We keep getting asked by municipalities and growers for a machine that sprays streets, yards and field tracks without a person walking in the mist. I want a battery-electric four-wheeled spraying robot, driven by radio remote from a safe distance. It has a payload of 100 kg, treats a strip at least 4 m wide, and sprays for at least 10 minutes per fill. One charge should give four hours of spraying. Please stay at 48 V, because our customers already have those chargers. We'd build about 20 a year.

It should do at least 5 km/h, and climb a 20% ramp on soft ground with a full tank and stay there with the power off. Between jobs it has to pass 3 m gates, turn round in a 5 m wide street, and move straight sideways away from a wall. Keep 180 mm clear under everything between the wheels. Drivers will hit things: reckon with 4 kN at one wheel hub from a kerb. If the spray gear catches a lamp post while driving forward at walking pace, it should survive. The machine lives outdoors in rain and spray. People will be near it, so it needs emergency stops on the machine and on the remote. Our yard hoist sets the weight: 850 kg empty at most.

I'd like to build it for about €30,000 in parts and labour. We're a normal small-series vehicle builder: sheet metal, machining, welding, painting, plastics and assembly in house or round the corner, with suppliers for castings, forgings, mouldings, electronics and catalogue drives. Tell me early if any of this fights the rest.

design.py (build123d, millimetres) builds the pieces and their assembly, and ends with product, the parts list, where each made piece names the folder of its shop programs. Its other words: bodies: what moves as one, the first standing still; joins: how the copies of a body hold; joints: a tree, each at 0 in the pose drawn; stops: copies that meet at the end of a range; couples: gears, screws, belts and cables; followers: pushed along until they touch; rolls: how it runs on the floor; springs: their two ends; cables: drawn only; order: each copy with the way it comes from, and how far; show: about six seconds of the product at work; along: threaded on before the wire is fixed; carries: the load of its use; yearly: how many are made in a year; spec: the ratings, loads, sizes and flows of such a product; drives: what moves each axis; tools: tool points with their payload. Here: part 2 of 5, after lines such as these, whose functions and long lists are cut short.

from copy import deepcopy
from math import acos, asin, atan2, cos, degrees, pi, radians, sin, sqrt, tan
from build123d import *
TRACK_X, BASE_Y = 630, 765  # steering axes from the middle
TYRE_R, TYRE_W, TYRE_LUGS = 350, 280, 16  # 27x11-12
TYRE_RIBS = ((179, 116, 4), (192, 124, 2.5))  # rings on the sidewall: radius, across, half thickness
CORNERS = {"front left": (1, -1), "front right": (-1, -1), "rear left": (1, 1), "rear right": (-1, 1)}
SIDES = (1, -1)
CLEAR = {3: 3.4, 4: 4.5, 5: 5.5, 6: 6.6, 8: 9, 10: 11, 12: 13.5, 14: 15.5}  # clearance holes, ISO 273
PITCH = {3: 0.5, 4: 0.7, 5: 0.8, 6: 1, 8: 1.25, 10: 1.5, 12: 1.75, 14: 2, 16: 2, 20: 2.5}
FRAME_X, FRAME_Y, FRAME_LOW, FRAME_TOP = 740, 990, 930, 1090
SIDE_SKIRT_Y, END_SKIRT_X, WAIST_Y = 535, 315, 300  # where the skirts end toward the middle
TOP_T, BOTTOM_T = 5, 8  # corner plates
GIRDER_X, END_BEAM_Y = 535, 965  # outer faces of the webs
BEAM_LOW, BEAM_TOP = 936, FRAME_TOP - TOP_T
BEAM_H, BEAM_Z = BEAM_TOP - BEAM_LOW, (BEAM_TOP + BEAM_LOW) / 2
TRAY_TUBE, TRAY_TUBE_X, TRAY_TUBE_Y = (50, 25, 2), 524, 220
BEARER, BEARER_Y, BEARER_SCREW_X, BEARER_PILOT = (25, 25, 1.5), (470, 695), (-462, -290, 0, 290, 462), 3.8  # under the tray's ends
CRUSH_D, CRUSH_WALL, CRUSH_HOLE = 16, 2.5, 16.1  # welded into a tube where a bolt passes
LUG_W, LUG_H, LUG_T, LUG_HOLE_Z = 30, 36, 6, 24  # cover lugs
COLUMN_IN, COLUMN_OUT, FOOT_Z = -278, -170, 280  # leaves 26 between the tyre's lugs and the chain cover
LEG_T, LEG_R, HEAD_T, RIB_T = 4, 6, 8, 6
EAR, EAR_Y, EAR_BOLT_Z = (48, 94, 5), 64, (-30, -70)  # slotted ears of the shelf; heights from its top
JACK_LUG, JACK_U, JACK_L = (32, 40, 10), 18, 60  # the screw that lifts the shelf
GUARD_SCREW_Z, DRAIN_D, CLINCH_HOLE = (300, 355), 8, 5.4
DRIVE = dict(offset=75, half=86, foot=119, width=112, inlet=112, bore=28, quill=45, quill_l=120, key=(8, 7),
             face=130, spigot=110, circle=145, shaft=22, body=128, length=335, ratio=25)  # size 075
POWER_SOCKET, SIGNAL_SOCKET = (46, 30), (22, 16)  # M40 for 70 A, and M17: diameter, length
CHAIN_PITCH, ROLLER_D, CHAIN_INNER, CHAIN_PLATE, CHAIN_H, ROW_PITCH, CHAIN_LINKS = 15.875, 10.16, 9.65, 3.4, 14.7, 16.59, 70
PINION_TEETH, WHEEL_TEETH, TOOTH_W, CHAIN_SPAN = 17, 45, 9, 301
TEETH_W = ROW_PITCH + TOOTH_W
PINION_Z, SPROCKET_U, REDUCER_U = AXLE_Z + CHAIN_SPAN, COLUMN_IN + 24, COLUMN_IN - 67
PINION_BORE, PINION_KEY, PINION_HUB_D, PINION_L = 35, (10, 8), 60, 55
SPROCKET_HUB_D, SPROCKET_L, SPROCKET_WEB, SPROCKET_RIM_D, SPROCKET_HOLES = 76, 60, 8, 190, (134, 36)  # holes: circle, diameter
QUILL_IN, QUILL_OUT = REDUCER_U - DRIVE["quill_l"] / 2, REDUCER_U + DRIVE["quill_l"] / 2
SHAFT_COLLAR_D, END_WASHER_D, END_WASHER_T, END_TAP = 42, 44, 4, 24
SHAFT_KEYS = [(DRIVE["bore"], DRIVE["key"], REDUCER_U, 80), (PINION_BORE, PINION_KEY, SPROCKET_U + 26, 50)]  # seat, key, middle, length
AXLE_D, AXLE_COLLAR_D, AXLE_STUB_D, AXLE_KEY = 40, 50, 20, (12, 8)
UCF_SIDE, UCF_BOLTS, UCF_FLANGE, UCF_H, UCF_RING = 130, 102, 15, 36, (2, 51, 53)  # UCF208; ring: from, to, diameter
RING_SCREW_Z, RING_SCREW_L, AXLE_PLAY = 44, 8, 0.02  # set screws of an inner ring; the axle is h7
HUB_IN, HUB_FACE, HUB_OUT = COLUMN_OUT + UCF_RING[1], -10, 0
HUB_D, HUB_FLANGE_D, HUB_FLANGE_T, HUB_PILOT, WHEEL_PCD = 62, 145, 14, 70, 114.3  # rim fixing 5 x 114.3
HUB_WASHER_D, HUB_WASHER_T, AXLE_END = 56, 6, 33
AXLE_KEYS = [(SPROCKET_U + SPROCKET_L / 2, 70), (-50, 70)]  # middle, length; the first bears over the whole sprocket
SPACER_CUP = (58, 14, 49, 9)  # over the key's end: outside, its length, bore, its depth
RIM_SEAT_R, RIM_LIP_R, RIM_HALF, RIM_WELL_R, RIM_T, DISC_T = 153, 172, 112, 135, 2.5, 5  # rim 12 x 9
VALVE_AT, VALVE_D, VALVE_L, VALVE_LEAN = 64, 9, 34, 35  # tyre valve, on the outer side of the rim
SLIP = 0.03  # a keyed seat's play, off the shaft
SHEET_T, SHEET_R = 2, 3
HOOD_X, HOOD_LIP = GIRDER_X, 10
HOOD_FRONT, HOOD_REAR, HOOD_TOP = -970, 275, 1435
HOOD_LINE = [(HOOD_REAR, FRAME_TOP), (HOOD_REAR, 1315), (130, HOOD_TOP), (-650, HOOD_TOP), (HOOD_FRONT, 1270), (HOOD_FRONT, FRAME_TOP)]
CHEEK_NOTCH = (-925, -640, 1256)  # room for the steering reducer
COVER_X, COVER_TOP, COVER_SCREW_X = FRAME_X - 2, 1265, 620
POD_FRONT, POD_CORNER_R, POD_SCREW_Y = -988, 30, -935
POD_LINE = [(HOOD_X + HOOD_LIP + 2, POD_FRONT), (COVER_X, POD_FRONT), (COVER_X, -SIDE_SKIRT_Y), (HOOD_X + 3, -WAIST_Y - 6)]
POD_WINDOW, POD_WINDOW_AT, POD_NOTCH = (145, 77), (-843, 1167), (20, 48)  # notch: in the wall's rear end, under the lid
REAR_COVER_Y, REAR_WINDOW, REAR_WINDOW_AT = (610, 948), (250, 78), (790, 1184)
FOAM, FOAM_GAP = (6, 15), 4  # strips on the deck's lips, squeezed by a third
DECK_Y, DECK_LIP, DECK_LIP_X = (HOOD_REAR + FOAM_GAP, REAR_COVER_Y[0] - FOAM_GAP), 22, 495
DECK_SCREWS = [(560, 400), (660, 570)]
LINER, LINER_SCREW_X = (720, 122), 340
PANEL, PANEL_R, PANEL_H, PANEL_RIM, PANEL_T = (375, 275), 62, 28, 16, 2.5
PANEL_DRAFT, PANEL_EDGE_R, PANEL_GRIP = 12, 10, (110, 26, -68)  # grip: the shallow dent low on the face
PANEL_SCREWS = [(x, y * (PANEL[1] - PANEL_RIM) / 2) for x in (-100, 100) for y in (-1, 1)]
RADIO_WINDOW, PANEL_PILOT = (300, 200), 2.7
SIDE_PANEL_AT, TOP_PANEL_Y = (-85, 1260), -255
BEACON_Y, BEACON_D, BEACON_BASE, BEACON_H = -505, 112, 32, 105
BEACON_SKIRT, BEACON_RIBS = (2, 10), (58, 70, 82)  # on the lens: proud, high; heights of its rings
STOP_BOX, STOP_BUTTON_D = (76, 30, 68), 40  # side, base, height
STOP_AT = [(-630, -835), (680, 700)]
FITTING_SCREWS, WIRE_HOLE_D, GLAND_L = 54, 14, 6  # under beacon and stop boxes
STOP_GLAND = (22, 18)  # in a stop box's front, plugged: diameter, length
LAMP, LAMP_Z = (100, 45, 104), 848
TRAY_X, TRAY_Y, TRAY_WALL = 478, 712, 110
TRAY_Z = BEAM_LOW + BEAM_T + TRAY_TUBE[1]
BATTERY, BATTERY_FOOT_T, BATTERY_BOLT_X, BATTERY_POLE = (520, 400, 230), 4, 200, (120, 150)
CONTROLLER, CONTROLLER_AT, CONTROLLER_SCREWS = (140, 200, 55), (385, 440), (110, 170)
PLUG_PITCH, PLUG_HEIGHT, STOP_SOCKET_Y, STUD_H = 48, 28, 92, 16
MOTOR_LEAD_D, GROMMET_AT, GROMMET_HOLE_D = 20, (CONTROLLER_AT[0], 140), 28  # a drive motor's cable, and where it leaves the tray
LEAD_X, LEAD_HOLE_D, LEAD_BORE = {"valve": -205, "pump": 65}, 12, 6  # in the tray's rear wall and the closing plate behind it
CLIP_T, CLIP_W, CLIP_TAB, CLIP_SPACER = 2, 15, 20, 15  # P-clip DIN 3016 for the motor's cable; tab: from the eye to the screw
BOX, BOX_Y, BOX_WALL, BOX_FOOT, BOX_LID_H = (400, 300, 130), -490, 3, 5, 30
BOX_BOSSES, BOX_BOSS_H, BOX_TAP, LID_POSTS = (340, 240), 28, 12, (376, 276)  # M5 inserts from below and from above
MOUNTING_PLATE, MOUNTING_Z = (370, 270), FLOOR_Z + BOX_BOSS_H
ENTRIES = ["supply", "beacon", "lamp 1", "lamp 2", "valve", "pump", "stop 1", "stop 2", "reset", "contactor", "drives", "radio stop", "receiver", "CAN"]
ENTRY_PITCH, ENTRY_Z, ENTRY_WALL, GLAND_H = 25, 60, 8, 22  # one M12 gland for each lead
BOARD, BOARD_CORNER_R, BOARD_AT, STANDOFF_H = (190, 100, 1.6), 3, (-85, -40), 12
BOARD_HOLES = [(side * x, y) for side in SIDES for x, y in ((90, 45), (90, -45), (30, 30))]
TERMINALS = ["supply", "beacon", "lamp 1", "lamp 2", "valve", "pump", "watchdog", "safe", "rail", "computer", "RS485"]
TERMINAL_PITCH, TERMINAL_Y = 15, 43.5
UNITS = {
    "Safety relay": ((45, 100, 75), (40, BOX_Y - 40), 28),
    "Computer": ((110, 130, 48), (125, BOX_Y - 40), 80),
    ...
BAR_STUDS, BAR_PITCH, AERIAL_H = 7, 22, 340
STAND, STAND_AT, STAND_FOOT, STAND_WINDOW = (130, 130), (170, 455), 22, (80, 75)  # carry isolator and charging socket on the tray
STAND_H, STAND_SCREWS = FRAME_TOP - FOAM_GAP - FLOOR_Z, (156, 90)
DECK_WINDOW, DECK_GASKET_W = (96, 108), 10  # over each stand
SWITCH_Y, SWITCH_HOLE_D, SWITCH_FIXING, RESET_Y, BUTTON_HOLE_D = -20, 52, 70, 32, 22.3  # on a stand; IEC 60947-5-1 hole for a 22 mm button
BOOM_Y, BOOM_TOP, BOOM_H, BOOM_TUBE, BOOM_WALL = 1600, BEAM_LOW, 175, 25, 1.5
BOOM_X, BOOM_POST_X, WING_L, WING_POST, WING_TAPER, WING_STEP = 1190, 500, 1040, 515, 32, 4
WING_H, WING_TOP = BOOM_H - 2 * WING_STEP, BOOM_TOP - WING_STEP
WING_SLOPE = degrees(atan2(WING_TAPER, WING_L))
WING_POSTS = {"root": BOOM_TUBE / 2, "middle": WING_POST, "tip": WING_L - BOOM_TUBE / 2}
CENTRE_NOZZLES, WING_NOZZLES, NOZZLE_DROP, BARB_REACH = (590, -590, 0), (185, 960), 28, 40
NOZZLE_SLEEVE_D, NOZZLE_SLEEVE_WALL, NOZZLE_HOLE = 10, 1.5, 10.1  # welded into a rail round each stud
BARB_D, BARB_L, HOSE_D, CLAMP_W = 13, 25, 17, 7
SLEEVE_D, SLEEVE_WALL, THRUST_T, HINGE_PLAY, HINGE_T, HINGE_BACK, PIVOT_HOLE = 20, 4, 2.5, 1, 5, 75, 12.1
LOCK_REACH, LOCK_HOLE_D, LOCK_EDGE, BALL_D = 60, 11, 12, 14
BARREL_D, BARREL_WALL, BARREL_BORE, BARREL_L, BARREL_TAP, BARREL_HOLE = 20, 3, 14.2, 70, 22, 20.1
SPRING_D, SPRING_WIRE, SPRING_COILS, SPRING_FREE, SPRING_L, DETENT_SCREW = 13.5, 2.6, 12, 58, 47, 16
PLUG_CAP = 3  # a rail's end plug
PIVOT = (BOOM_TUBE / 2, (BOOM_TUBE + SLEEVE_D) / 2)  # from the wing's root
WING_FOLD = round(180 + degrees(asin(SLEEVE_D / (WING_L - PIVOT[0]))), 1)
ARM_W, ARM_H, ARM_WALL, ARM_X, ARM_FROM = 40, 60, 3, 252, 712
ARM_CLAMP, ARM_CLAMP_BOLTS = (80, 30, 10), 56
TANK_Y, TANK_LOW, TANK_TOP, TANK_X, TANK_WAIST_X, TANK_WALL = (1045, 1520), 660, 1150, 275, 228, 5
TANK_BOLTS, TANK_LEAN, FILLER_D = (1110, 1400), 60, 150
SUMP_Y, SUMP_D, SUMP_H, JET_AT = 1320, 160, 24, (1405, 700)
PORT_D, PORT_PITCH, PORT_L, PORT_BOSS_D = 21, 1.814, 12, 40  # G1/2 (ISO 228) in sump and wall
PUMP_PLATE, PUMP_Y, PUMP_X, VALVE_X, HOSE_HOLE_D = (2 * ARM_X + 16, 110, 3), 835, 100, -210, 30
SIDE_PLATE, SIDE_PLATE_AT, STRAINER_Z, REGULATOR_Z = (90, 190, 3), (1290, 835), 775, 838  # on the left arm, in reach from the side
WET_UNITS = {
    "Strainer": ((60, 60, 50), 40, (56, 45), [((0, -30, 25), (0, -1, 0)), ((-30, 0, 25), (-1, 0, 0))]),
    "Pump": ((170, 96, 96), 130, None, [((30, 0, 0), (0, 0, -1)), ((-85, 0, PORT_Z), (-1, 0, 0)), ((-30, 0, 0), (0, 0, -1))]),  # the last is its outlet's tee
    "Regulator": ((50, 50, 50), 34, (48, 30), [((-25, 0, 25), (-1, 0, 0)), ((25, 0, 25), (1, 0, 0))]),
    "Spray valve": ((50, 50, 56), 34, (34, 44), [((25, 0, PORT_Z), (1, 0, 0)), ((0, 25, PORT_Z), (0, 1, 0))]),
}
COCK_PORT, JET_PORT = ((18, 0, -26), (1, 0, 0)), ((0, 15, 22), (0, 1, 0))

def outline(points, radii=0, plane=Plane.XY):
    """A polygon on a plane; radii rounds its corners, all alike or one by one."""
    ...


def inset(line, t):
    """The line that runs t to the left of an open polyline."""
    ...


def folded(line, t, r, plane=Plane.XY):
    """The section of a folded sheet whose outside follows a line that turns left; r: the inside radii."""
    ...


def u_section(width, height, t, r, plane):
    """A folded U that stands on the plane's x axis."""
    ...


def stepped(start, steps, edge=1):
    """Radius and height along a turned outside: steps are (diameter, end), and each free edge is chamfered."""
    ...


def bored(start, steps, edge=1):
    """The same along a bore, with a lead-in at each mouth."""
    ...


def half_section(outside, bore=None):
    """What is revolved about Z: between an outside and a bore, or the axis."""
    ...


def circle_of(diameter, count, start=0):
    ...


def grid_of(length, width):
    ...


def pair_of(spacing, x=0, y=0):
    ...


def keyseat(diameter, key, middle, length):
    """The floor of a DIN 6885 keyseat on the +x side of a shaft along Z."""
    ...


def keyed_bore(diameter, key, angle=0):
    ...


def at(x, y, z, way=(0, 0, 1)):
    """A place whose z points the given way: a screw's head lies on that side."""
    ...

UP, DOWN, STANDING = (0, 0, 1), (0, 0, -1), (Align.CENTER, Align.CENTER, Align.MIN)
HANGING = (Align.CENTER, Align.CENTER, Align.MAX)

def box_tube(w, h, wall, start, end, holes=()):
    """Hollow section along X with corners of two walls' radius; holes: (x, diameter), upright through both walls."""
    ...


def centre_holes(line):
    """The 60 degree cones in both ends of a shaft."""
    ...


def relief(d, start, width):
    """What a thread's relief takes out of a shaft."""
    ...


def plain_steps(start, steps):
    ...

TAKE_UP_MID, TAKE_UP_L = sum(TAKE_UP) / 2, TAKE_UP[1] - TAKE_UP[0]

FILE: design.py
def make_shelf_ear():
    """Hangs under y = 0, in the shelf's corner; it slides on the leg with z = 0."""
    width, height, t = EAR
    with BuildPart() as ear:
        with BuildSketch():
            RectangleRounded(width, height, LEG_R, align=(Align.CENTER, Align.MAX))
            with Locations(*[(0, LEG_T + z - TAKE_UP_MID) for z in EAR_BOLT_Z]):
                SlotCenterToCenter(TAKE_UP_L, CLEAR[10], rotation=90, mode=Mode.SUBTRACT)
        extrude(amount=t)
    return ear.part


def make_jack_lug():
    """About its screw; +x points to the leg."""
    reach, width, t = JACK_LUG
    with BuildPart() as lug:
        extrude(outline([(JACK_U - reach, -width / 2), (JACK_U, -width / 2), (JACK_U, width / 2), (JACK_U - reach, width / 2)], [10, 0, 0, 10]), t)
        Hole(10 / 2)  # M10
    return lug.part


# ==== Wheel drive: pieces lie along Z, which runs outward from the steering axis; +x is up
SHAFT_LINE = [(r, z - QUILL_OUT) for r, z in stepped(QUILL_IN + 2, [(DRIVE["bore"] - SLIP, QUILL_OUT), (SHAFT_COLLAR_D, SPROCKET_U), (PINION_BORE - SLIP, SPROCKET_U + PINION_L - 1)])]
END_DRILL = END_TAP + 5


def make_pinion_shaft():
    """Its collar bears on the reducer at z = 0; both ends are tapped M10."""
    with BuildPart() as shaft:
        revolve(half_section(SHAFT_LINE), Axis.Z)
        for seat, key, middle, length in SHAFT_KEYS:
            extrude(keyseat(seat, key, middle - QUILL_OUT, length), 10, mode=Mode.SUBTRACT)
        with Locations(at(0, 0, SHAFT_LINE[0][1], DOWN), at(0, 0, SHAFT_LINE[-1][1])):
            CounterBoreHole((10 - PITCH[10]) / 2, 10 / 2, END_TAP, END_DRILL)
    return shaft.part


def make_washer(bore, outside, thickness):
    with BuildPart() as washer:
        Cylinder(outside / 2, thickness, align=STANDING)
        Hole(bore / 2)
    return washer.part


def make_end_washer():
    return make_washer(CLEAR[10], END_WASHER_D, END_WASHER_T)


def make_hub_washer():
    return make_washer(AXLE_STUB_D + 1, HUB_WASHER_D, HUB_WASHER_T)


AXLE_SHOULDER, AXLE_RELIEF = HUB_OUT - 2, (16.4, 6)  # DIN 76 relief of the M20 thread: diameter, width
AXLE_SEAT = AXLE_D - AXLE_PLAY
AXLE_LINE = stepped(COLUMN_IN - UCF_RING[1] - 4, [(AXLE_SEAT, COLUMN_IN - UCF_RING[0]), (AXLE_COLLAR_D, SPROCKET_U), (AXLE_SEAT, AXLE_SHOULDER), (AXLE_STUB_D, AXLE_END)], 1.5)


def make_axle():
    with BuildPart() as axle:
        revolve(half_section(AXLE_LINE), Axis.Z)
        add(centre_holes(AXLE_LINE), mode=Mode.SUBTRACT)
        revolve(relief(AXLE_RELIEF[0], AXLE_SHOULDER, AXLE_RELIEF[1]), Axis.Z, mode=Mode.SUBTRACT)
        for middle, length in AXLE_KEYS:
            extrude(keyseat(AXLE_D, AXLE_KEY, middle, length), 10, mode=Mode.SUBTRACT)
    return axle.part


SPACER_L = COLUMN_OUT + UCF_RING[0] - SPROCKET_U - SPROCKET_L
SPACER_LINE, SPACER_INSIDE = stepped(0, [SPACER_CUP[:2], (AXLE_COLLAR_D, SPACER_L)], 0.5), bored(0, [SPACER_CUP[2:], (AXLE_D + 0.2, SPACER_L)], 0.5)


def make_axle_spacer():
    with BuildPart() as spacer:
        revolve(half_section(SPACER_LINE, SPACER_INSIDE), Axis.Z)
    return spacer.part


HUB_LINE = stepped(HUB_IN, [(HUB_D, HUB_FACE - HUB_FLANGE_T), (HUB_FLANGE_D, HUB_FACE), (HUB_PILOT - 0.2, HUB_OUT)])
HUB_INSIDE = bored(HUB_IN, [(AXLE_D, HUB_OUT)])


def make_wheel_hub():
    with BuildPart() as hub:
        revolve(half_section(HUB_LINE, HUB_INSIDE), Axis.Z)
        extrude(keyed_bore(AXLE_D, AXLE_KEY), HUB_IN, mode=Mode.SUBTRACT)
        with Locations(*circle_of(WHEEL_PCD, 5)):
            Hole(12 / 2)  # M12
    return hub.part


def make_axle_bearing_housing():
    with BuildPart() as housing:
        with BuildSketch():
            RectangleRounded(UCF_SIDE, UCF_SIDE, 14)
        extrude(amount=UCF_FLANGE)
        revolve(half_section([(52, UCF_FLANGE), (47, UCF_H - 3), (44, UCF_H)]), Axis.Z)
        Hole(UCF_RING[2] / 2 + 0.05)
        with Locations((0, 0, 21)):
            Cylinder(33.05, 14.1, mode=Mode.SUBTRACT)
        with Locations(*grid_of(UCF_BOLTS, UCF_BOLTS)):
            Hole(16 / 2)
    return housing.part


RING_SCREW_WAYS = [Vector(way) for way in circle_of(2, 3)[1:]]


def make_axle_bearing_ring():
    """The inner ring with its ball set, tapped for two set screws."""
    start, end, d = UCF_RING
    with BuildPart() as ring:
        revolve(half_section(plain_steps(start, [(d, 14), (66, 28), (d, end)]), bored(start, [(AXLE_D, end)], 1.5)), Axis.Z)
        with Locations(*[at(0, 0, RING_SCREW_Z, way) for way in RING_SCREW_WAYS]):
            Cylinder(8 / 2, d, align=STANDING, mode=Mode.SUBTRACT)
    return ring.part


def pitch_radius(teeth):
    return CHAIN_PITCH / 2 / sin(pi / teeth)


def sprocket_teeth(teeth, start):
    """Two rows of teeth on a drum that clears the chain's plates; a roller seats at the angle start."""
    r, seat = pitch_radius(teeth), ROLLER_D / 2 + 0.1
    with BuildSketch() as row:
        Circle(r + 5)
        with PolarLocations(r, teeth, start):
            Circle(seat, mode=Mode.SUBTRACT)
            Polygon((-1.8, -seat + 0.4), (6, -seat - 3), (6, seat + 3), (-1.8, seat - 0.4), align=None, mode=Mode.SUBTRACT)
    with BuildPart() as rows:
        for z in (0, ROW_PITCH):
            extrude(Pos(0, 0, z) * row.sketch, TOOTH_W)
        Cylinder(r - CHAIN_H / 2 - 1.5, TEETH_W, align=STANDING)
    return rows.part


def make_pinion_sprocket():
    with BuildPart() as sprocket:
        add(sprocket_teeth(PINION_TEETH, 0))
        revolve(half_section(stepped(0, [(PINION_HUB_D, PINION_L)])), Axis.Z)
        extrude(keyed_bore(PINION_BORE, PINION_KEY), PINION_L, mode=Mode.SUBTRACT)
    return sprocket.part


def make_wheel_sprocket():
    circle, hole = SPROCKET_HOLES
    with BuildPart() as sprocket:
        add(sprocket_teeth(WHEEL_TEETH, 180))
        Hole(SPROCKET_RIM_D / 2)
        with Locations((0, 0, TEETH_W / 2)):
            Cylinder(SPROCKET_RIM_D / 2, SPROCKET_WEB)
        revolve(half_section(stepped(0, [(SPROCKET_HUB_D, SPROCKET_L)])), Axis.Z)
        with PolarLocations(circle / 2, 6):
            Hole(hole / 2)
        extrude(keyed_bore(AXLE_D, AXLE_KEY), SPROCKET_L, mode=Mode.SUBTRACT)
    return sprocket.part


def make_chain():
    """Two rows of rollers between three bands of plates; the wheel sprocket is at the origin, the pinion toward +x."""
    # The links' plates are drawn as smooth bands
    small, large = pitch_radius(PINION_TEETH), pitch_radius(WHEEL_TEETH)
    leave = acos((large - small) / CHAIN_SPAN)
    on_small = [Vector(CHAIN_SPAN + small * cos(a), small * sin(a)) for a in (2 * pi * k / PINION_TEETH for k in range(round(leave * PINION_TEETH / 2 / pi) + 1))]
    on_large = [Vector(-large * cos(a), large * sin(a)) for a in (2 * pi * k / WHEEL_TEETH for k in range(round((pi - leave) * WHEEL_TEETH / 2 / pi) + 1))]
    links = CHAIN_LINKS // 2 + 2 - len(on_small) - len(on_large)
    side = on_small + [on_small[-1] + (on_large[-1] - on_small[-1]) * (k / links) for k in range(1, links)] + on_large[::-1]

    def band(grow):
        tips = [(x + (r + grow) * cos(leave), way * (r + grow) * sin(leave)) for x, r, way in ((CHAIN_SPAN, small, 1), (0, large, 1), (0, large, -1), (CHAIN_SPAN, small, -1))]
        with BuildSketch() as loop:
            with BuildLine():
                Line(tips[0], tips[1])
                ThreePointArc(tips[1], (-large - grow, 0), tips[2])
                Line(tips[2], tips[3])
                ThreePointArc(tips[3], (CHAIN_SPAN + small + grow, 0), tips[0])
            make_face()
        return loop.sketch

    with BuildPart() as chain:
        extrude(band(CHAIN_H / 2), (ROW_PITCH + CHAIN_INNER) / 2 + CHAIN_PLATE, both=True)
        extrude(band(-CHAIN_H / 2), 2 * ROW_PITCH, both=True, mode=Mode.SUBTRACT)
        with Locations(*[(0, 0, row * ROW_PITCH / 2) for row in SIDES]):
            Box(4 * CHAIN_SPAN, 4 * large, CHAIN_INNER, mode=Mode.SUBTRACT)
        with Locations(*side, *[(p.X, -p.Y) for p in side[1:-1]]):
            Cylinder(ROLLER_D / 2, ROW_PITCH + CHAIN_INNER + CHAIN_PLATE)
    return chain.part


def make_rim():
    seat, well, half = RIM_SEAT_R, RIM_WELL_R, RIM_HALF
    side = [(RIM_LIP_R, half + 12), (RIM_LIP_R, half), (seat, half), (seat, half - 30), (seat - 8, half - 36), (seat - 8, half - 58), (well, half - 66)]
    barrel = [(r, -z) for r, z in side] + side[::-1]
    with BuildPart() as rim:
        revolve(outline(barrel + inset(barrel, RIM_T)[::-1], plane=Plane.XZ), Axis.Z)
        with Locations((0, 0, HUB_FACE)):
            Cylinder(well - 1, DISC_T, align=STANDING)
        Hole(HUB_PILOT / 2)
        with Locations(*circle_of(WHEEL_PCD, 5)):
            Hole(CLEAR[12] / 2)
        with Locations(at(seat - 8, 0, VALVE_AT, (-cos(radians(VALVE_LEAN)), 0, sin(radians(VALVE_LEAN))))):
            Cylinder(VALVE_D / 2, VALVE_L, align=STANDING)
            Cone(VALVE_D - 1, VALVE_D / 2, VALVE_L / 2, align=STANDING)
    return rim.part


def tyre_section(side, radii):
    """Radius and width of one half from the crown to the bead, its corners rounded, and the other half alike."""
    return outline([(r, -z) for r, z in side[::-1]] + side, radii[::-1] + radii, Plane.XZ)


def make_tyre():
    """Two staggered rows of lugs sweep from the crown over the shoulders."""
    half, bead = TYRE_W / 2, (RIM_LIP_R + 1, RIM_HALF)
    spine = [(-6, 100, 12), (50, 48, 14), (108, 4, 16), (half + 12, -2, 17)]  # across, round, half width
    with BuildPart() as tread:
        revolve(tyre_section([(TYRE_R, 60), (TYRE_R - 12, half + 2), (235, half)], [200, 16, 0]), Axis.Z)
    lugs = []
    for row, hand in enumerate(SIDES):
        with BuildPart() as lug:
            extrude(outline([(s + way * w, hand * z) for way in SIDES for z, s, w in spine[::way]], plane=Plane.YZ.offset(252)), TYRE_R)
            add(tread.part.rotate(Axis.Z, 180), mode=Mode.INTERSECT)
        lugs += [deepcopy(lug.part).rotate(Axis.Z, 360 * (k + row / 2 + 0.3) / TYRE_LUGS) for k in range(TYRE_LUGS)]
    with BuildPart() as tyre:
        revolve(tyre_section([(TYRE_R - 20, 50), (TYRE_R - 36, half - 10), (215, half - 2), bead, (RIM_SEAT_R, RIM_HALF)], [150, 42, 70, 0, 0]), Axis.Z)
        add(lugs)
        for r, across, half_t in TYRE_RIBS:
            with Locations(*[(0, 0, side * across) for side in SIDES]):
                Torus(r, half_t)
        revolve(tyre_section([(TYRE_R - 29, 50), (TYRE_R - 44, half - 18), (215, half - 10), (bead[0], RIM_HALF - 14), (RIM_SEAT_R, RIM_HALF - 14)], [140, 34, 62, 0, 0]), Axis.Z, mode=Mode.SUBTRACT)
    return tyre.part


# ==== Covers
def panel_cutouts():
    """Under a white panel: the radio window and the pilot holes."""
    with BuildSketch() as cut:
        RectangleRounded(*RADIO_WINDOW, 40)
        with Locations(*PANEL_SCREWS):
            Circle(PANEL_PILOT / 2)
    return cut.sketch


def fitting_cutouts(screw):
    """Under the beacon or a stop box: two screw holes and one for the lead."""
    with BuildSketch() as cut:
        Circle(WIRE_HOLE_D / 2)
        with Locations(*pair_of(FITTING_SCREWS)):
            Circle(CLEAR[screw] / 2)
    return cut.sketch


SLOPE = Vector(0, *HOOD_LINE[3]) - Vector(0, *HOOD_LINE[4])
PANEL_PLANES = [
    Plane(Vector(0, *HOOD_LINE[4]) + SLOPE / 2, x_dir=(1, 0, 0), z_dir=(0, -SLOPE.Z, SLOPE.Y)),
    Plane((0, TOP_PANEL_Y, HOOD_TOP)),
    *[Plane((side * HOOD_X, *SIDE_PANEL_AT), x_dir=(0, side, 0), z_dir=(side, 0, 0)) for side in SIDES],
]
HOOD_ORIGIN = Pos(0, 0, FRAME_TOP)


def make_hood_skin():
    """Its lower edges lie on z = 0."""
    local = HOOD_ORIGIN.inverse()
    with BuildPart() as skin:
        extrude(local * folded(HOOD_LINE, SHEET_T, SHEET_R, Plane.YZ), HOOD_X + HOOD_LIP, both=True)
        for plane in PANEL_PLANES[:2]:
            extrude(local * (plane * panel_cutouts()), -SHEET_T, mode=Mode.SUBTRACT)
        extrude(Pos(0, BEACON_Y, HOOD_TOP - FRAME_TOP) * fitting_cutouts(5), -SHEET_T, mode=Mode.SUBTRACT)
        with Locations(*[local * lug * Pos(0, LUG_HOLE_Z, 0) for lug in HOOD_LUGS]):
            Hole(CLEAR[6] / 2, 2 * SHEET_T)
    return skin.part


def make_hood_cheek():
    """Flat, with x along the robot and y up from the frame's top."""
    line = [(y, z - FRAME_TOP) for y, z in inset(HOOD_LINE, SHEET_T)]
    start, end, top = CHEEK_NOTCH
    foot = [(start, 0), (start, top - FRAME_TOP), (end, top - FRAME_TOP), (end, 0), (-WAIST_Y, 0), (-WAIST_Y, -TOP_T), (line[0][0], -TOP_T)]
    with BuildPart() as cheek:
        with BuildSketch():
            add(outline(line[1:] + foot, [SHEET_R] * 4 + [0, 0, 6, 6, 0, 0, 0, 0]))
            with Locations((SIDE_PANEL_AT[0], SIDE_PANEL_AT[1] - FRAME_TOP)):
                add(panel_cutouts(), mode=Mode.SUBTRACT)
        extrude(amount=SHEET_T / 2, both=True)
    return cheek.part


POD_ORIGIN = Pos(TRACK_X, -BASE_Y, FRAME_TOP)
POD_RADII = [POD_CORNER_R - SHEET_T, SHEET_R]
WALL_H = COVER_TOP - SHEET_T - FRAME_TOP


def make_left_pod_wall():
    """About the steering axis, standing on z = 0."""
    local = POD_ORIGIN.inverse()
    with BuildPart() as wall:
        extrude(local * folded(POD_LINE, SHEET_T, POD_RADII, Plane.XY.offset(FRAME_TOP)), WALL_H)
        with BuildSketch(local * Plane((COVER_X, *POD_WINDOW_AT), x_dir=(0, 1, 0), z_dir=(1, 0, 0)).location):
            RectangleRounded(*POD_WINDOW, 2)
        extrude(amount=-SHEET_T, mode=Mode.SUBTRACT)
        with Locations(local * Plane((*POD_LINE[3], FRAME_TOP + WALL_H), x_dir=Vector(POD_LINE[3]) - Vector(POD_LINE[2]), z_dir=UP).location):
            Box(2 * POD_NOTCH[0], 4 * SHEET_T, POD_NOTCH[1], align=HANGING, mode=Mode.SUBTRACT)
        with Locations(*[local * lug * Pos(0, LUG_HOLE_Z, 0) for lug in pod_lugs(1)]):
            Hole(CLEAR[6] / 2, 2 * SHEET_T)
    return wall.part


def make_right_pod_wall():
    with BuildPart() as wall:
        add(make_left_pod_wall())
        mirror(about=Plane.YZ, mode=Mode.REPLACE)
    return wall.part


def make_left_pod_lid():
    """Its inner edge steps round the hood's lip."""
    inner, step = POD_LINE[-1][0], HOOD_FRONT + 12
    edge = [*POD_LINE, (inner, step), (POD_LINE[0][0], step)]
    with BuildPart() as lid:
        extrude(outline([(x - TRACK_X, y + BASE_Y) for x, y in edge], [0, *(r + SHEET_T for r in POD_RADII), 0, 0, 0]), SHEET_T)
    return lid.part


def make_right_pod_lid():
    with BuildPart() as lid:
        add(make_left_pod_lid())
        mirror(about=Plane.YZ, mode=Mode.REPLACE)
        extrude(Pos(STOP_AT[0][0] + TRACK_X, STOP_AT[0][1] + BASE_Y) * fitting_cutouts(4), SHEET_T, mode=Mode.SUBTRACT)
    return lid.part


REAR_COVER_MID, REAR_COVER_W, COVER_H = sum(REAR_COVER_Y) / 2, REAR_COVER_Y[1] - REAR_COVER_Y[0], COVER_TOP - FRAME_TOP
REAR_ORIGIN = Pos(0, REAR_COVER_MID, FRAME_TOP)
REAR_LINE = [(REAR_COVER_W / 2, 0), (REAR_COVER_W / 2, COVER_H), (-REAR_COVER_W / 2, COVER_H), (-REAR_COVER_W / 2, 0)]


def make_rear_cover():
    with BuildPart() as cover:
        extrude(folded(REAR_LINE, SHEET_T, SHEET_R, Plane.YZ), COVER_X, both=True)
        extrude(Pos(STOP_AT[1][0], STOP_AT[1][1] - REAR_COVER_MID, COVER_H) * fitting_cutouts(4), -SHEET_T, mode=Mode.SUBTRACT)
        with BuildSketch(Plane.XZ):
            with Locations(*pair_of(2 * COVER_SCREW_X, y=LUG_HOLE_Z)):
                Circle(CLEAR[6] / 2)
        extrude(amount=REAR_COVER_W, both=True, mode=Mode.SUBTRACT)
    return cover.part


def make_rear_cover_end():
    with BuildPart() as end:
        with BuildSketch():
            add(outline(inset(REAR_LINE, SHEET_T), [0, SHEET_R, SHEET_R, 0]))
            with Locations((REAR_WINDOW_AT[0] - REAR_COVER_MID, REAR_WINDOW_AT[1] - FRAME_TOP)):
                RectangleRounded(*REAR_WINDOW, 2, mode=Mode.SUBTRACT)
        extrude(amount=SHEET_T / 2, both=True)
    return end.part


DECK_MID = sum(DECK_Y) / 2


def make_rear_deck():
    """Lies on z = 0, with a lip folded up along both long edges, which keeps rain from the tray. It carries nothing, and lifts off the switch stands."""
    half, bend = (DECK_Y[1] - DECK_Y[0]) / 2, SHEET_R + SHEET_T
    side = [(GIRDER_X, bend - half), (GIRDER_X, WAIST_Y - DECK_MID), (FRAME_X, SIDE_SKIRT_Y - DECK_MID), (FRAME_X, half - bend)]
    with BuildPart() as deck:
        extrude(outline(side + [(-x, y) for x, y in side[::-1]]), SHEET_T)
        extrude(u_section(2 * half, DECK_LIP, SHEET_T, SHEET_R, Plane.YZ), DECK_LIP_X, both=True)
        with Locations(*[(way * x, y - DECK_MID) for way in SIDES for x, y in DECK_SCREWS]):
            Hole(CLEAR[5] / 2)
        with BuildSketch():
            with Locations(*pair_of(2 * STAND_AT[0], y=STAND_AT[1] - DECK_MID)):
                RectangleRounded(*DECK_WINDOW, 6)
        extrude(amount=SHEET_T, mode=Mode.SUBTRACT)
    return deck.part


def make_deck_seal():
    """At its free thickness; it sticks on z = 0."""
    with BuildPart() as seal:
        Box(2 * DECK_LIP_X, FOAM[1], FOAM[0], align=STANDING)
    return seal.part


def make_stand_gasket():
    """At its free thickness; it sticks on z = 0."""
    with BuildPart() as gasket:
        with BuildSketch():
            RectangleRounded(*(size + 2 * DECK_GASKET_W for size in DECK_WINDOW), 6)
            RectangleRounded(*DECK_WINDOW, 6, mode=Mode.SUBTRACT)
        extrude(amount=FOAM[0])
    return gasket.part


def make_beam_liner():
    with BuildPart() as liner:
        with BuildSketch():
            RectangleRounded(*LINER, 6)
            with Locations(*pair_of(2 * LINER_SCREW_X)):
                Circle(CLEAR[4] / 2, mode=Mode.SUBTRACT)
        extrude(amount=SHEET_T)
    return liner.part


def panel_dome(skin):
    """The raised part of a white panel: the tool's shape, grown by a skin."""
    rim, lean = PANEL_RIM + PANEL_T - skin, tan(radians(PANEL_DRAFT))
    top, (length, width, y) = PANEL_H - PANEL_T + skin, PANEL_GRIP
    with BuildPart() as dome:
        for z in (0, top):
            with BuildSketch(Plane.XY.offset(z)):
                RectangleRounded(PANEL[0] - 2 * (rim + z * lean), PANEL[1] - 2 * (rim + z * lean), PANEL_R - rim - z * lean)
        loft(ruled=True)
        fillet(dome.edges().group_by(Axis.Z)[-1], PANEL_EDGE_R - PANEL_T + skin)
        for z, shrink in ((top, 0), (top - 3, 14)):
            with BuildSketch(Plane.XY.offset(z)):
                with Locations((0, y)):
                    SlotOverall(length - shrink, width - shrink)
        loft(ruled=True, mode=Mode.SUBTRACT)
    return dome.part


def make_white_panel():
    with BuildPart() as panel:
        with BuildSketch():
            RectangleRounded(*PANEL, PANEL_R)
        extrude(amount=PANEL_T)
        add(panel_dome(PANEL_T))
        add(panel_dome(0), mode=Mode.SUBTRACT)
        with Locations(*PANEL_SCREWS):
            Hole(CLEAR[4] / 2)
    return panel.part


def block_with_taps(part, spacing, screw, depth):
    """A bought unit with two tapped holes in its underside."""
    with BuildPart() as unit:
        add(part)
        with Locations(*pair_of(spacing)):
            Cylinder(screw / 2, depth, align=STANDING, mode=Mode.SUBTRACT)
    return unit.part


TAP_DEPTH = 14  # of bought units


def make_beacon_base():
    with BuildPart() as base:
        revolve(half_section([(BEACON_D / 2 + 2, 0), (BEACON_D / 2, BEACON_BASE)]), Axis.Z)
        Cylinder(WIRE_HOLE_D / 2 - 0.5, GLAND_L, align=HANGING)  # the lead's gland
    return block_with_taps(base.part, FITTING_SCREWS, 5, TAP_DEPTH)


def make_beacon_lens():
    r = BEACON_D / 2
    with BuildPart() as lens:
        revolve(folded([(r, BEACON_BASE), (r - 3, BEACON_H), (0, BEACON_H)], 3, 16, Plane.XZ), Axis.Z)
        split(bisect_by=Plane.XY.offset(BEACON_BASE))
        proud, high = BEACON_SKIRT
        revolve(half_section(plain_steps(BEACON_BASE, [(BEACON_D + 2 * proud, BEACON_BASE + high)]), plain_steps(BEACON_BASE, [(BEACON_D - 4, BEACON_BASE + high)])), Axis.Z)
        for z in BEACON_RIBS:
            with Locations((0, 0, z)):
                Torus(r - 3 * (z - BEACON_BASE) / (BEACON_H - BEACON_BASE), 1)
    return lens.part


def make_stop_box():
    side, base, _ = STOP_BOX
    with BuildPart() as box:
        with BuildSketch():
            RectangleRounded(side, side, 6)
        extrude(amount=base)
        Cylinder(WIRE_HOLE_D / 2 - 0.5, GLAND_L, align=HANGING)  # the lead's gland
    return block_with_taps(box.part, FITTING_SCREWS, 4, TAP_DEPTH)


def make_stop_box_gland():
    """Stands on z = 0."""
    d, length = STOP_GLAND
    with BuildPart() as gland:
        extrude(hexagon(d), 4)
        revolve(half_section([(d / 2 - 1, 4), (d / 2 - 1, length - 5), (d / 2 - 5, length)]), Axis.Z)
    return gland.part


def make_stop_box_lid():
    side, base, height = STOP_BOX
    with BuildPart() as lid:
        with BuildSketch(Plane.XY.offset(base)):
            RectangleRounded(side, side, 6)
        extrude(amount=height - base)
        fillet(lid.edges().group_by(Axis.Z)[-1], 3)
        Hole(BUTTON_HOLE_D / 2)
    return lid.part


def make_stop_button():
    _, base, height = STOP_BOX
    r = STOP_BUTTON_D / 2
    with BuildPart() as button:
        revolve(half_section([(11, base), (11, height), (15, height), (15, height + 22), (r, height + 26), (r, height + 38), (r - 6, height + 44)]), Axis.Z)
    return button.part

LAMP_DROP, LAMP_STUD = BEAM_LOW - LAMP_Z, 20


def make_lamp_body():
    """Hangs by an M10 stud from z = 0, and shines toward -y."""
    width, depth, height = LAMP
    with BuildPart() as body:
        with BuildSketch(Plane.XZ.offset(depth / 2 - 4)):
            with Locations((0, -LAMP_DROP)):
                RectangleRounded(width, height, 8)
        extrude(amount=4 - depth)
        Box(30, 24, LAMP_DROP, align=HANGING)
        Cylinder(10 / 2, LAMP_STUD, align=STANDING)
    return body.part


def make_lamp_lens():
    width, depth, height = LAMP
    with BuildPart() as lens:
        with BuildSketch(Plane.XZ.offset(depth / 2 - 4)):
            with Locations((0, -LAMP_DROP)):
                RectangleRounded(width - 4, height - 4, 6)
        extrude(amount=4)
    return lens.part


# ==== Electrics
def pan(length, width, height):
    """Sheet with four folded walls, its floor on z = 0."""
    bend = SHEET_R + SHEET_T
    with BuildPart() as sheet:
        extrude(u_section(length, height, SHEET_T, SHEET_R, Plane.XZ), width / 2 - bend, both=True)
        extrude(u_section(width, height, SHEET_T, SHEET_R, Plane.YZ), length / 2 - bend, both=True)
    return sheet.part


def unit_screws(*names):
    return [point for name in names for point in pair_of(UNITS[name][2], *UNITS[name][1])]


BOXED = ("Safety relay", "Computer")
CONTROLLER_HOLES = [(sx * CONTROLLER_AT[0] + x, sy * CONTROLLER_AT[1] + y) for sx, sy in CORNERS.values() for x, y in grid_of(*CONTROLLER_SCREWS)]
TRAY_SCREWS = [*CONTROLLER_HOLES, *unit_screws(*(name for name in UNITS if name not in BOXED)), *((x, y + BOX_Y) for x, y in grid_of(*BOX_BOSSES))]
STAND_FIXINGS = [(side * STAND_AT[0] + x, STAND_AT[1] + y) for side in SIDES for x, y in grid_of(*STAND_SCREWS)]
BEARER_YS = [side * y for side in SIDES for y in BEARER_Y]
BEARER_SCREWS = [(x, y) for y in BEARER_YS for x in BEARER_SCREW_X]
STANDOFFS = [(x + BOARD_AT[0], y + BOARD_AT[1]) for x, y in BOARD_HOLES]
BOXED_SCREWS = [(x, y - BOX_Y) for x, y in unit_screws(*BOXED)]
ENTRY_X = {name: (k - (len(ENTRIES) - 1) / 2) * ENTRY_PITCH for k, name in enumerate(ENTRIES)}
TERMINAL_X = {name: (k - (len(TERMINALS) - 1) / 2) * TERMINAL_PITCH for k, name in enumerate(TERMINALS)}


def make_tray():
    with BuildPart() as tray:
        add(pan(2 * TRAY_X, 2 * TRAY_Y, TRAY_WALL))
        with Locations(*grid_of(2 * BATTERY_BOLT_X, 2 * TRAY_TUBE_Y)):
            Hole(CLEAR[10] / 2)
        with Locations(*grid_of(2 * GROMMET_AT[0], 2 * GROMMET_AT[1])):
            Hole(GROMMET_HOLE_D / 2)
        with Locations(*TRAY_SCREWS, *BEARER_SCREWS):
            Hole(CLEAR[5] / 2)
        with Locations(*STAND_FIXINGS):
            Hole(CLEAR[4] / 2)
        with Locations(*[at(x, TRAY_Y, BEAM_Z - TRAY_Z, (0, 1, 0)) for x in LEAD_X.values()]):
            Hole(LEAD_HOLE_D / 2, SHEET_T)
    return tray.part


def box_shell(low, high, floor):
    """Walls and corner posts of the control box, and its floor or roof from the height floor."""
    with BuildPart() as shell:
        with BuildSketch(Plane.XY.offset(low)):
            RectangleRounded(*BOX[:2], 12)
            RectangleRounded(*(size - 2 * BOX_WALL for size in BOX[:2]), 12 - BOX_WALL, mode=Mode.SUBTRACT)
            with Locations(*grid_of(*LID_POSTS)):
                Circle(10)
        extrude(amount=high - low)
        with BuildSketch(Plane.XY.offset(floor)):
            RectangleRounded(*BOX[:2], 12)
        extrude(amount=BOX_WALL)
    return shell.part


def make_control_box():
    """Its bosses are blind from both ends, so no screw pierces it."""
    with BuildPart() as box:
        add(box_shell(BOX_FOOT, BOX[2] - BOX_LID_H, BOX_FOOT))
        with Locations(*grid_of(*BOX_BOSSES)):
            Cylinder(8, BOX_BOSS_H, align=STANDING)
            for z in (0, BOX_BOSS_H - BOX_TAP):
                with Locations((0, 0, z)):
                    Cylinder(5 / 2, BOX_TAP, align=STANDING, mode=Mode.SUBTRACT)
        with Locations(at(0, BOX[1] / 2, ENTRY_Z, (0, 1, 0))):
            Box(ENTRY_PITCH, len(ENTRIES) * ENTRY_PITCH, ENTRY_WALL, align=HANGING)
        with Locations(*[at(x, BOX[1] / 2, ENTRY_Z, (0, 1, 0)) for x in ENTRY_X.values()]):
            Hole(12 / 2, ENTRY_WALL)  # M12 x 1.5
    return box.part


def make_control_box_lid():
    # Its four captive screws and the gasket in its groove are drawn as one with it
    with BuildPart() as lid:
        add(box_shell(BOX[2] - BOX_LID_H, BOX[2], BOX[2] - BOX_WALL))
        with Locations(*[(x, y, BOX[2]) for x, y in grid_of(*LID_POSTS)]):
            Hole(6, 4)
            with Locations((0, 0, -4)):
                Cylinder(5, 3, align=STANDING)
    return lid.part


def make_gland():
    with BuildPart() as gland:
        revolve(half_section([(6, -ENTRY_WALL), (6, 5.5), (8.3, 5.5), (8.3, 17), (6, GLAND_H)]), Axis.Z)
        extrude(hexagon(15), 3.5)
        Hole(LEAD_BORE / 2)
    return gland.part


def make_mounting_plate():
    with BuildPart() as plate:
        with BuildSketch():
            RectangleRounded(*MOUNTING_PLATE, 30)
        extrude(amount=SHEET_T)
        with Locations(*grid_of(*BOX_BOSSES), *BOXED_SCREWS):
            Hole(CLEAR[5] / 2)
        with Locations(*STANDOFFS):
            Hole(4.2 / 2)
    return plate.part


def make_grommet(hole, bore):
    """Its tapered lip is pushed through the wall, which lies between z = 0 and its thickness."""
    with BuildPart() as grommet:
        revolve(half_section([(hole / 2 - 0.5, -3), (hole / 2 + 1.2, 0), *plain_steps(0, [(hole, SHEET_T), (hole + 8, SHEET_T + 3)])], bored(-3, [(bore, SHEET_T + 3)], 1)), Axis.Z)
    return grommet.part


CLIP_EYE_Z = MOTOR_LEAD_D / 2 + CLIP_T


def make_cable_clip():
    """Lies on z = 0, with its eye along Y and its tab toward +x."""
    with BuildPart() as clip:
        with BuildSketch(Plane.XZ):
            Rectangle(CLIP_TAB + CLIP_W / 2, CLIP_T, align=(Align.MIN, Align.MIN))
            with Locations((0, CLIP_EYE_Z)):
                Circle(CLIP_EYE_Z)
                Circle(MOTOR_LEAD_D / 2 - 0.2, mode=Mode.SUBTRACT)
        extrude(amount=CLIP_W / 2, both=True)
        with Locations((CLIP_TAB, 0)):
            Hole(6.4 / 2)
    return clip.part


def make_io_board():
    with BuildPart() as board:
        with BuildSketch():
            RectangleRounded(*BOARD[:2], BOARD_CORNER_R)
            with Locations(*BOARD_HOLES):
                Circle(3.2 / 2, mode=Mode.SUBTRACT)
        extrude(amount=BOARD[2])
    return board.part


def make_battery():
    length, width, height = BATTERY
    with BuildPart() as battery:
        with BuildSketch():
            RectangleRounded(length, width, 10)
        extrude(amount=height)
        chamfer(battery.edges().group_by(Axis.Z)[-1], 4)
        Box(length - 40, 2 * TRAY_TUBE_Y + 40, BATTERY_FOOT_T, align=STANDING)
        with Locations(*[(x, y, height) for x, y in pair_of(2 * BATTERY_POLE[0], y=BATTERY_POLE[1])]):
            Cylinder(14, STUD_H, align=STANDING)
        with Locations(*grid_of(2 * BATTERY_BOLT_X, 2 * TRAY_TUBE_Y)):
            Hole(CLEAR[10] / 2)
    return battery.part


def make_controller():
    """The drive's socket looks to -y, the steering's three to +y. On top: two supply studs, two CAN sockets and two for the stop lead."""
    length, width, height = CONTROLLER
    with BuildPart() as controller:
        Box(length, width, height, align=STANDING)
        with Locations((0, 0, height)):
            with GridLocations(12, 0, 6, 1):
                Box(7, width - 30, 12, align=HANGING, mode=Mode.SUBTRACT)
            with Locations(*grid_of(length - 30, 60)):
                Cylinder(8, STUD_H / 2, align=STANDING)
            with Locations(*[(0, side * STOP_SOCKET_Y) for side in SIDES]):
                Cylinder(6, STUD_H / 2, align=STANDING)
        for x, side, (d, reach) in ((0, -1, POWER_SOCKET), (0, 1, POWER_SOCKET), (-PLUG_PITCH, 1, SIGNAL_SOCKET), (PLUG_PITCH, 1, SIGNAL_SOCKET)):
            with Locations(at(x, side * width / 2, PLUG_HEIGHT, (0, side, 0))):
                Cylinder(d / 2, reach, align=STANDING)
        with Locations(*grid_of(*CONTROLLER_SCREWS)):
            Cylinder(5 / 2, TAP_DEPTH, align=STANDING, mode=Mode.SUBTRACT)
    return controller.part


def make_unit(name, studs=(), d=12):
    """A bought electrical unit with terminal studs along its top."""
    size, _, spacing = UNITS[name]
    with BuildPart() as unit:
        with BuildSketch():
            RectangleRounded(*size[:2], 5)
        extrude(amount=size[2])
        if studs:
            with Locations(*[(x, 0, size[2]) for x in studs]):
                Cylinder(d / 2, STUD_H, align=STANDING)
    return block_with_taps(unit.part, spacing, 5, TAP_DEPTH)


BAR_XS = [(k - (BAR_STUDS - 1) / 2) * BAR_PITCH for k in range(BAR_STUDS)]
FUSE_XS, BRANCH_XS, CONTACTOR_XS = (-35, 35), (-42, -14, 14, 42), (-20, 20)


def make_receiver():
    with BuildPart() as receiver:
        add(make_unit("Receiver"))
        Cylinder(5, AERIAL_H, align=STANDING)
    return receiver.part


def switch_stand(reset):
    """A hat on z = 0, open toward both ends; the leads cross through its windows."""
    (width, length), (window_l, window_h) = STAND, STAND_WINDOW
    leg, toe = width / 2, width / 2 + STAND_FOOT
    line = [(toe, SHEET_T), (leg, SHEET_T), (leg, STAND_H), (-leg, STAND_H), (-leg, SHEET_T), (-toe, SHEET_T)]
    radii = [0, SHEET_R, SHEET_R + SHEET_T, SHEET_R + SHEET_T, SHEET_R, 0]
    with BuildPart() as stand:
        extrude(outline(line + inset(line, SHEET_T)[::-1], radii + [r and 2 * SHEET_R + SHEET_T - r for r in radii], Plane.XZ), length / 2, both=True)
        with BuildSketch(Plane.YZ):
            with Locations((0, STAND_H / 2)):
                RectangleRounded(window_l, window_h, 12)
        extrude(amount=toe, both=True, mode=Mode.SUBTRACT)
        with Locations(*grid_of(*STAND_SCREWS)):
            Hole(CLINCH_HOLE / 2)
        with Locations((0, SWITCH_Y)):
            Hole(SWITCH_HOLE_D / 2)
            with Locations(*pair_of(SWITCH_FIXING)):
                Hole(CLEAR[5] / 2)
        if reset:
            with Locations((0, RESET_Y)):
                Hole(BUTTON_HOLE_D / 2)
    return stand.part


def make_isolator_stand():
    return switch_stand(True)


def make_socket_stand():
    return switch_stand(False)


RESET_L = 36


def make_reset_button():
    """Its bezel bears on z = 0."""
    with BuildPart() as button:
        revolve(half_section(plain_steps(-RESET_L, [(22, 0), (29, 9), (22, 11)])), Axis.Z)
    return button.part


DECK_UNIT_H = 26


def make_deck_unit(grip):
    """Isolator or charging socket: its body hangs under z = 0, and its boss stands through its stand and the deck."""
    with BuildPart() as unit:
        with BuildSketch():
            RectangleRounded(SWITCH_FIXING + 16, 64, 8)
        extrude(amount=-DECK_UNIT_H)
        Cylinder(SWITCH_HOLE_D / 2 - 1, 14, align=STANDING)
        with Locations((0, 0, 14)):
            Box(*grip, align=STANDING)
        with Locations(*pair_of(SWITCH_FIXING)):
            Cylinder(5 / 2, TAP_DEPTH, align=HANGING, mode=Mode.SUBTRACT)
    return unit.part


# ==== Sprayer
ARM_TO = BOOM_Y - BOOM_TUBE / 2


def make_cradle_arm():
    return box_tube(ARM_W, ARM_H, ARM_WALL, 0, ARM_TO - ARM_FROM, [(y - ARM_FROM, CRUSH_HOLE) for y in TANK_BOLTS])


def make_arm_sleeve():
    return make_washer(CRUSH_D - 2 * CRUSH_WALL, CRUSH_D, ARM_H)


def make_arm_clamp():
    with BuildPart() as clamp:
        with BuildSketch():
            RectangleRounded(*ARM_CLAMP[:2], 8)
        extrude(amount=ARM_CLAMP[2])
        with Locations(*pair_of(ARM_CLAMP_BOLTS)):
            Hole(CLEAR[10] / 2)
    return clamp.part


PUMP_SCREWS = pair_of(WET_UNITS["Pump"][1], PUMP_X) + pair_of(WET_UNITS["Spray valve"][1], VALVE_X)
SIDE_SCREWS = pair_of(WET_UNITS["Strainer"][1], y=STRAINER_Z - SIDE_PLATE_AT[1]) + pair_of(WET_UNITS["Regulator"][1], y=REGULATOR_Z - SIDE_PLATE_AT[1])


def make_pump_plate():
    with BuildPart() as plate:
        with BuildSketch():
            RectangleRounded(*PUMP_PLATE[:2], 5)
        extrude(amount=PUMP_PLATE[2])
        with Locations(*PUMP_SCREWS):
            Hole(CLEAR[5] / 2)
        with Locations(*[(PUMP_X + x, y) for (x, y, _), way in WET_UNITS["Pump"][3] if way == DOWN]):
            Hole(HOSE_HOLE_D / 2)
    return plate.part


def make_side_plate():
    with BuildPart() as plate:
        with BuildSketch():
            RectangleRounded(*SIDE_PLATE[:2], 8)
        extrude(amount=SIDE_PLATE[2])
        with Locations(*SIDE_SCREWS):
            Hole(CLEAR[5] / 2)
    return plate.part


def boom_tube(start, end, holes=(), d=NOZZLE_HOLE):
    return box_tube(BOOM_TUBE, BOOM_TUBE, BOOM_WALL, start, end, [(x, d) for x in holes])


def make_nozzle_sleeve():
    return make_washer(NOZZLE_SLEEVE_D - 2 * NOZZLE_SLEEVE_WALL, NOZZLE_SLEEVE_D, BOOM_TUBE)


def make_rail_plug():
    """Its cap stands on z = 0."""
    inside = BOOM_TUBE - 2 * BOOM_WALL
    with BuildPart() as plug:
        with BuildSketch():
            RectangleRounded(BOOM_TUBE, BOOM_TUBE, 2 * BOOM_WALL)
        extrude(amount=PLUG_CAP)
        chamfer(plug.edges().group_by(Axis.Z)[-1], 1.5)
        with BuildSketch():  # the ribs that grip the tube are drawn as one smooth skirt
            RectangleRounded(inside, inside, BOOM_WALL)
            Rectangle(inside - 4, inside - 4, mode=Mode.SUBTRACT)
        extrude(amount=-12)
    return plug.part


def make_boom_top_rail():
    return boom_tube(-BOOM_X, BOOM_X)


def make_boom_bottom_rail():
    return boom_tube(-BOOM_X, BOOM_X, CENTRE_NOZZLES)


def make_boom_post():
    return boom_tube(0, BOOM_H - 2 * BOOM_TUBE)


def make_wing_top_rail():
    return boom_tube(0, WING_L, [PIVOT[0] + LOCK_REACH], BARREL_HOLE)


WING_RAIL_FROM = 1  # keeps the rising rail clear of the middle section


def make_wing_bottom_rail():
    return boom_tube(WING_RAIL_FROM, WING_L, WING_NOZZLES)


def wing_post_length(name):
    """On its middle line, from the top rail down to the rising one."""
    return WING_H - 1.5 * BOOM_TUBE - BOOM_TUBE / 2 / cos(radians(WING_SLOPE)) - WING_POSTS[name] * WING_TAPER / WING_L


def wing_post(name):
    """Runs down along X, with z toward the wing's tip; its foot is mitred to the rail."""
    length = wing_post_length(name)
    with BuildPart() as post:
        add(boom_tube(0, length + BOOM_TUBE))
        split(bisect_by=Plane((length, 0, 0), z_dir=(-WING_L, 0, -WING_TAPER)))
    return post.part


def make_wing_root_post():
    return wing_post("root")


def make_wing_middle_post():
    return wing_post("middle")


def make_wing_tip_post():
    return wing_post("tip")


def make_hinge_lug():
    """About the pivot; it reaches back along the middle section's rail."""
    edge, rail = 18, -PIVOT[1] - BOOM_TUBE / 2 + 4
    with BuildPart() as lug:
        extrude(outline([(-HINGE_BACK, rail), (edge, rail), (edge, edge), (-edge, edge), (-HINGE_BACK, rail + BOOM_TUBE - 8)], [2, 6, 14, 14, 2]), HINGE_T / 2, both=True)
        Hole(PIVOT_HOLE / 2)
    return lug.part


LOCK_HOLES = [Vector(LOCK_REACH, -PIVOT[1]).rotate(Axis.Z, angle) for angle in (0, WING_FOLD)]


def make_lock_lug():
    """The upper lug, about the pivot: the ball sits in one hole with the wing spread, and runs round to the other as it folds."""
    r, rail, near = LOCK_HOLES[0].length + LOCK_EDGE, -PIVOT[1] - BOOM_TUBE / 2 + 4, -PIVOT[1] - BOOM_TUBE / 2 - 4
    with BuildPart() as lug:
        with BuildSketch():
            Circle(r)
            add(outline([(-2 * r, rail), (0, rail), (r / 2, near), (2 * r, near), (0, 2 * r)]), mode=Mode.INTERSECT)
        extrude(amount=HINGE_T / 2, both=True)
        Hole(PIVOT_HOLE / 2)
        with Locations(*LOCK_HOLES):
            Hole(LOCK_HOLE_D / 2)
    return lug.part


# Heights in a detent, from the lock lug's underside
BALL_Z = -sqrt(BALL_D**2 - LOCK_HOLE_D**2) / 2
SPRING_Z = BALL_Z - sqrt(BALL_D**2 - (SPRING_D - 2 * SPRING_WIRE) ** 2) / 2 - SPRING_L
BARREL_Z = -1 - BARREL_L


def make_detent_barrel():
    """Tapped M16 at its foot, for the screw that loads the spring."""
    with BuildPart() as barrel:
        Cylinder(BARREL_D / 2, BARREL_L, align=STANDING)
        Hole(BARREL_BORE / 2)
        Hole(DETENT_SCREW / 2, BARREL_TAP)
    return barrel.part


def make_detent_ball():
    with BuildPart() as ball:
        Sphere(BALL_D / 2)
    return ball.part


def make_detent_spring():
    return make_washer(SPRING_D - 2 * SPRING_WIRE, SPRING_D, SPRING_L)


SLEEVE_L = BOOM_H - 2 * THRUST_T - HINGE_PLAY


def make_hinge_sleeve():
    return make_washer(PIVOT_HOLE, SLEEVE_D, SLEEVE_L)


TANK_MID = sum(TANK_Y) / 2
# The tank's two ports, with z out of the tank
SUMP = at(0, SUMP_Y - TANK_MID, TANK_LOW - SUMP_H - BEAM_LOW, DOWN)
JET = Plane((TANK_WAIST_X, JET_AT[0] - TANK_MID, JET_AT[1] - BEAM_LOW), x_dir=(0, 1, 0), z_dir=(1, 0, 0)).location


def tank_body(wall):
    """Its shoulders bear on z = 0; the rear of the upper half leans forward."""
    front, back = TANK_Y[0] - TANK_MID + wall, TANK_Y[1] - TANK_MID - wall
    top, low, shoulder = TANK_TOP - BEAM_LOW - wall, TANK_LOW - BEAM_LOW + wall, wall and TAP_DEPTH + wall
    with BuildPart() as upper:
        extrude(outline([(front, shoulder), (back, shoulder), (back - TANK_LEAN, top), (front, top)], plane=Plane.YZ), TANK_X - wall, both=True)
        fillet(upper.edges() - upper.edges().group_by(Axis.Z)[0], 22 - wall)
    with BuildPart() as body:
        with Locations((0, (front + back - TANK_LEAN) / 2, shoulder)):
            Box(2 * (TANK_WAIST_X - wall), back - front - TANK_LEAN - 20, shoulder - low, align=HANGING)
        fillet(body.edges() - body.edges().group_by(Axis.Z)[-1], 22 - wall)
        add(upper.part)
    return body.part


def make_tank():
    top = TANK_TOP - BEAM_LOW
    with BuildPart() as tank:
        add(tank_body(0))
        with Locations((0, -TANK_LEAN * 2, top - TANK_WALL)):
            Cylinder(FILLER_D / 2 - 5, 14 + TANK_WALL, align=STANDING)
            Cylinder(FILLER_D / 2 - 10, 14 + TANK_WALL, align=STANDING, mode=Mode.SUBTRACT)
        add(tank_body(TANK_WALL), mode=Mode.SUBTRACT)
        with Locations(SUMP, JET):
            Cylinder(PORT_BOSS_D / 2, PORT_L, align=HANGING)
        with Locations(SUMP * Pos(0, 0, -SUMP_H)):
            Cone(SUMP_D / 2, PORT_BOSS_D / 2, SUMP_H - TANK_WALL, align=STANDING)
            with Locations((0, 0, -TANK_WALL)):
                Cone(SUMP_D / 2, PORT_D / 2, SUMP_H + TANK_WALL - PORT_L, align=STANDING, mode=Mode.SUBTRACT)
        with Locations(SUMP, JET):
            Hole(PORT_D / 2, PORT_L + 1)
        with Locations(*[(side * ARM_X, y - TANK_MID) for side in SIDES for y in TANK_BOLTS]):
            Cylinder(10 / 2, TAP_DEPTH, align=STANDING, mode=Mode.SUBTRACT)  # moulded-in M10 inserts
    return tank.part


def make_tank_cap():
    with BuildPart() as cap:
        Cylinder(FILLER_D / 2, 16, align=STANDING)
        Cylinder(FILLER_D / 2 - 5, 12, align=STANDING, mode=Mode.SUBTRACT)
        Hole(1.5)  # vent
    return cap.part


def make_barb():
    with BuildPart() as barb:
        Cylinder(BARB_D / 2, BARB_L + 2, align=HANGING)
    return barb.part


def barb_tip(mouth, way):
    return at(*mouth, way) * Pos(0, 0, BARB_L)


def make_wet_unit(name):
    """A unit of the spray line, with a barb at each port."""
    (length, width, height), spacing, top, ports = WET_UNITS[name]
    with BuildPart() as unit:
        with BuildSketch(Plane.YZ):
            with Locations((0, height / 2)):
                RectangleRounded(width, height, 4 if top else 22)
        extrude(amount=length / 2, both=True)
        if top:
            with Locations((0, 0, height)):
                Cylinder(top[0] / 2, top[1], align=STANDING)
        if name == "Regulator":  # its knob
            with Locations(at(0, width / 2, height / 2, (0, 1, 0))):
                Cylinder(15, 30, align=STANDING)
        add([barb_tip(*port) * make_barb() for port in ports])
    return block_with_taps(unit.part, spacing, 5, TAP_DEPTH)


def make_tank_cock():
    """Hangs under z = 0. Its lever opens the tank to the barb, shuts it, or drains it through the spout."""
    (r, _, z), _ = COCK_PORT
    with BuildPart() as cock:
        revolve(half_section(plain_steps(2 * z, [(20, z - r), (2 * r, 0), (PORT_D, PORT_L)])), Axis.Z)
        add(barb_tip(*COCK_PORT) * make_barb())
        with Locations(at(0, 0, z, (0, 1, 0))):
            Cylinder(7, r + 12, align=STANDING)
        with Locations((-20, r + 12, z)):
            Box(60, 6, 16)
    return cock.part


def make_agitator_jet():
    """Its elbow bears on z = 0, and its nozzle blows along the tank's floor."""
    (_, r, z), _ = JET_PORT
    with BuildPart() as jet:
        revolve(half_section(plain_steps(-50, [(14, -PORT_L), (PORT_D, 0), (2 * r, z + 14)])), Axis.Z)
        add(barb_tip(*JET_PORT) * make_barb())
    return jet.part


NOZZLE_BEAD = [(8.6, -52), (9.5, -49.5), (9.5, -48), (9, -47.8)]  # the cap snaps over it


def make_nozzle_body(barbs):
    """Hangs from z = 0 by an M6 stud; barbs: the ways in which hoses leave."""
    with BuildPart() as body:
        revolve(half_section([*NOZZLE_BEAD, (9, -42), (14, -38), (14, -18), (8, -14), (8, 0), (3, 0), (3, BOOM_TUBE + 10)]), Axis.Z)
        with Locations(*[at(0, 0, -NOZZLE_DROP, way) for way in barbs]):
            Cylinder(BARB_D / 2, BARB_REACH, align=STANDING)
    return body.part


def make_nozzle_cap():
    with BuildPart() as cap:
        revolve(half_section([(6, -76), (8, -70), (13, -68), (13, -44)], [(1, -76), (1, -52), *NOZZLE_BEAD, (9, -45), (9.6, -44)]), Axis.Z)
    return cap.part
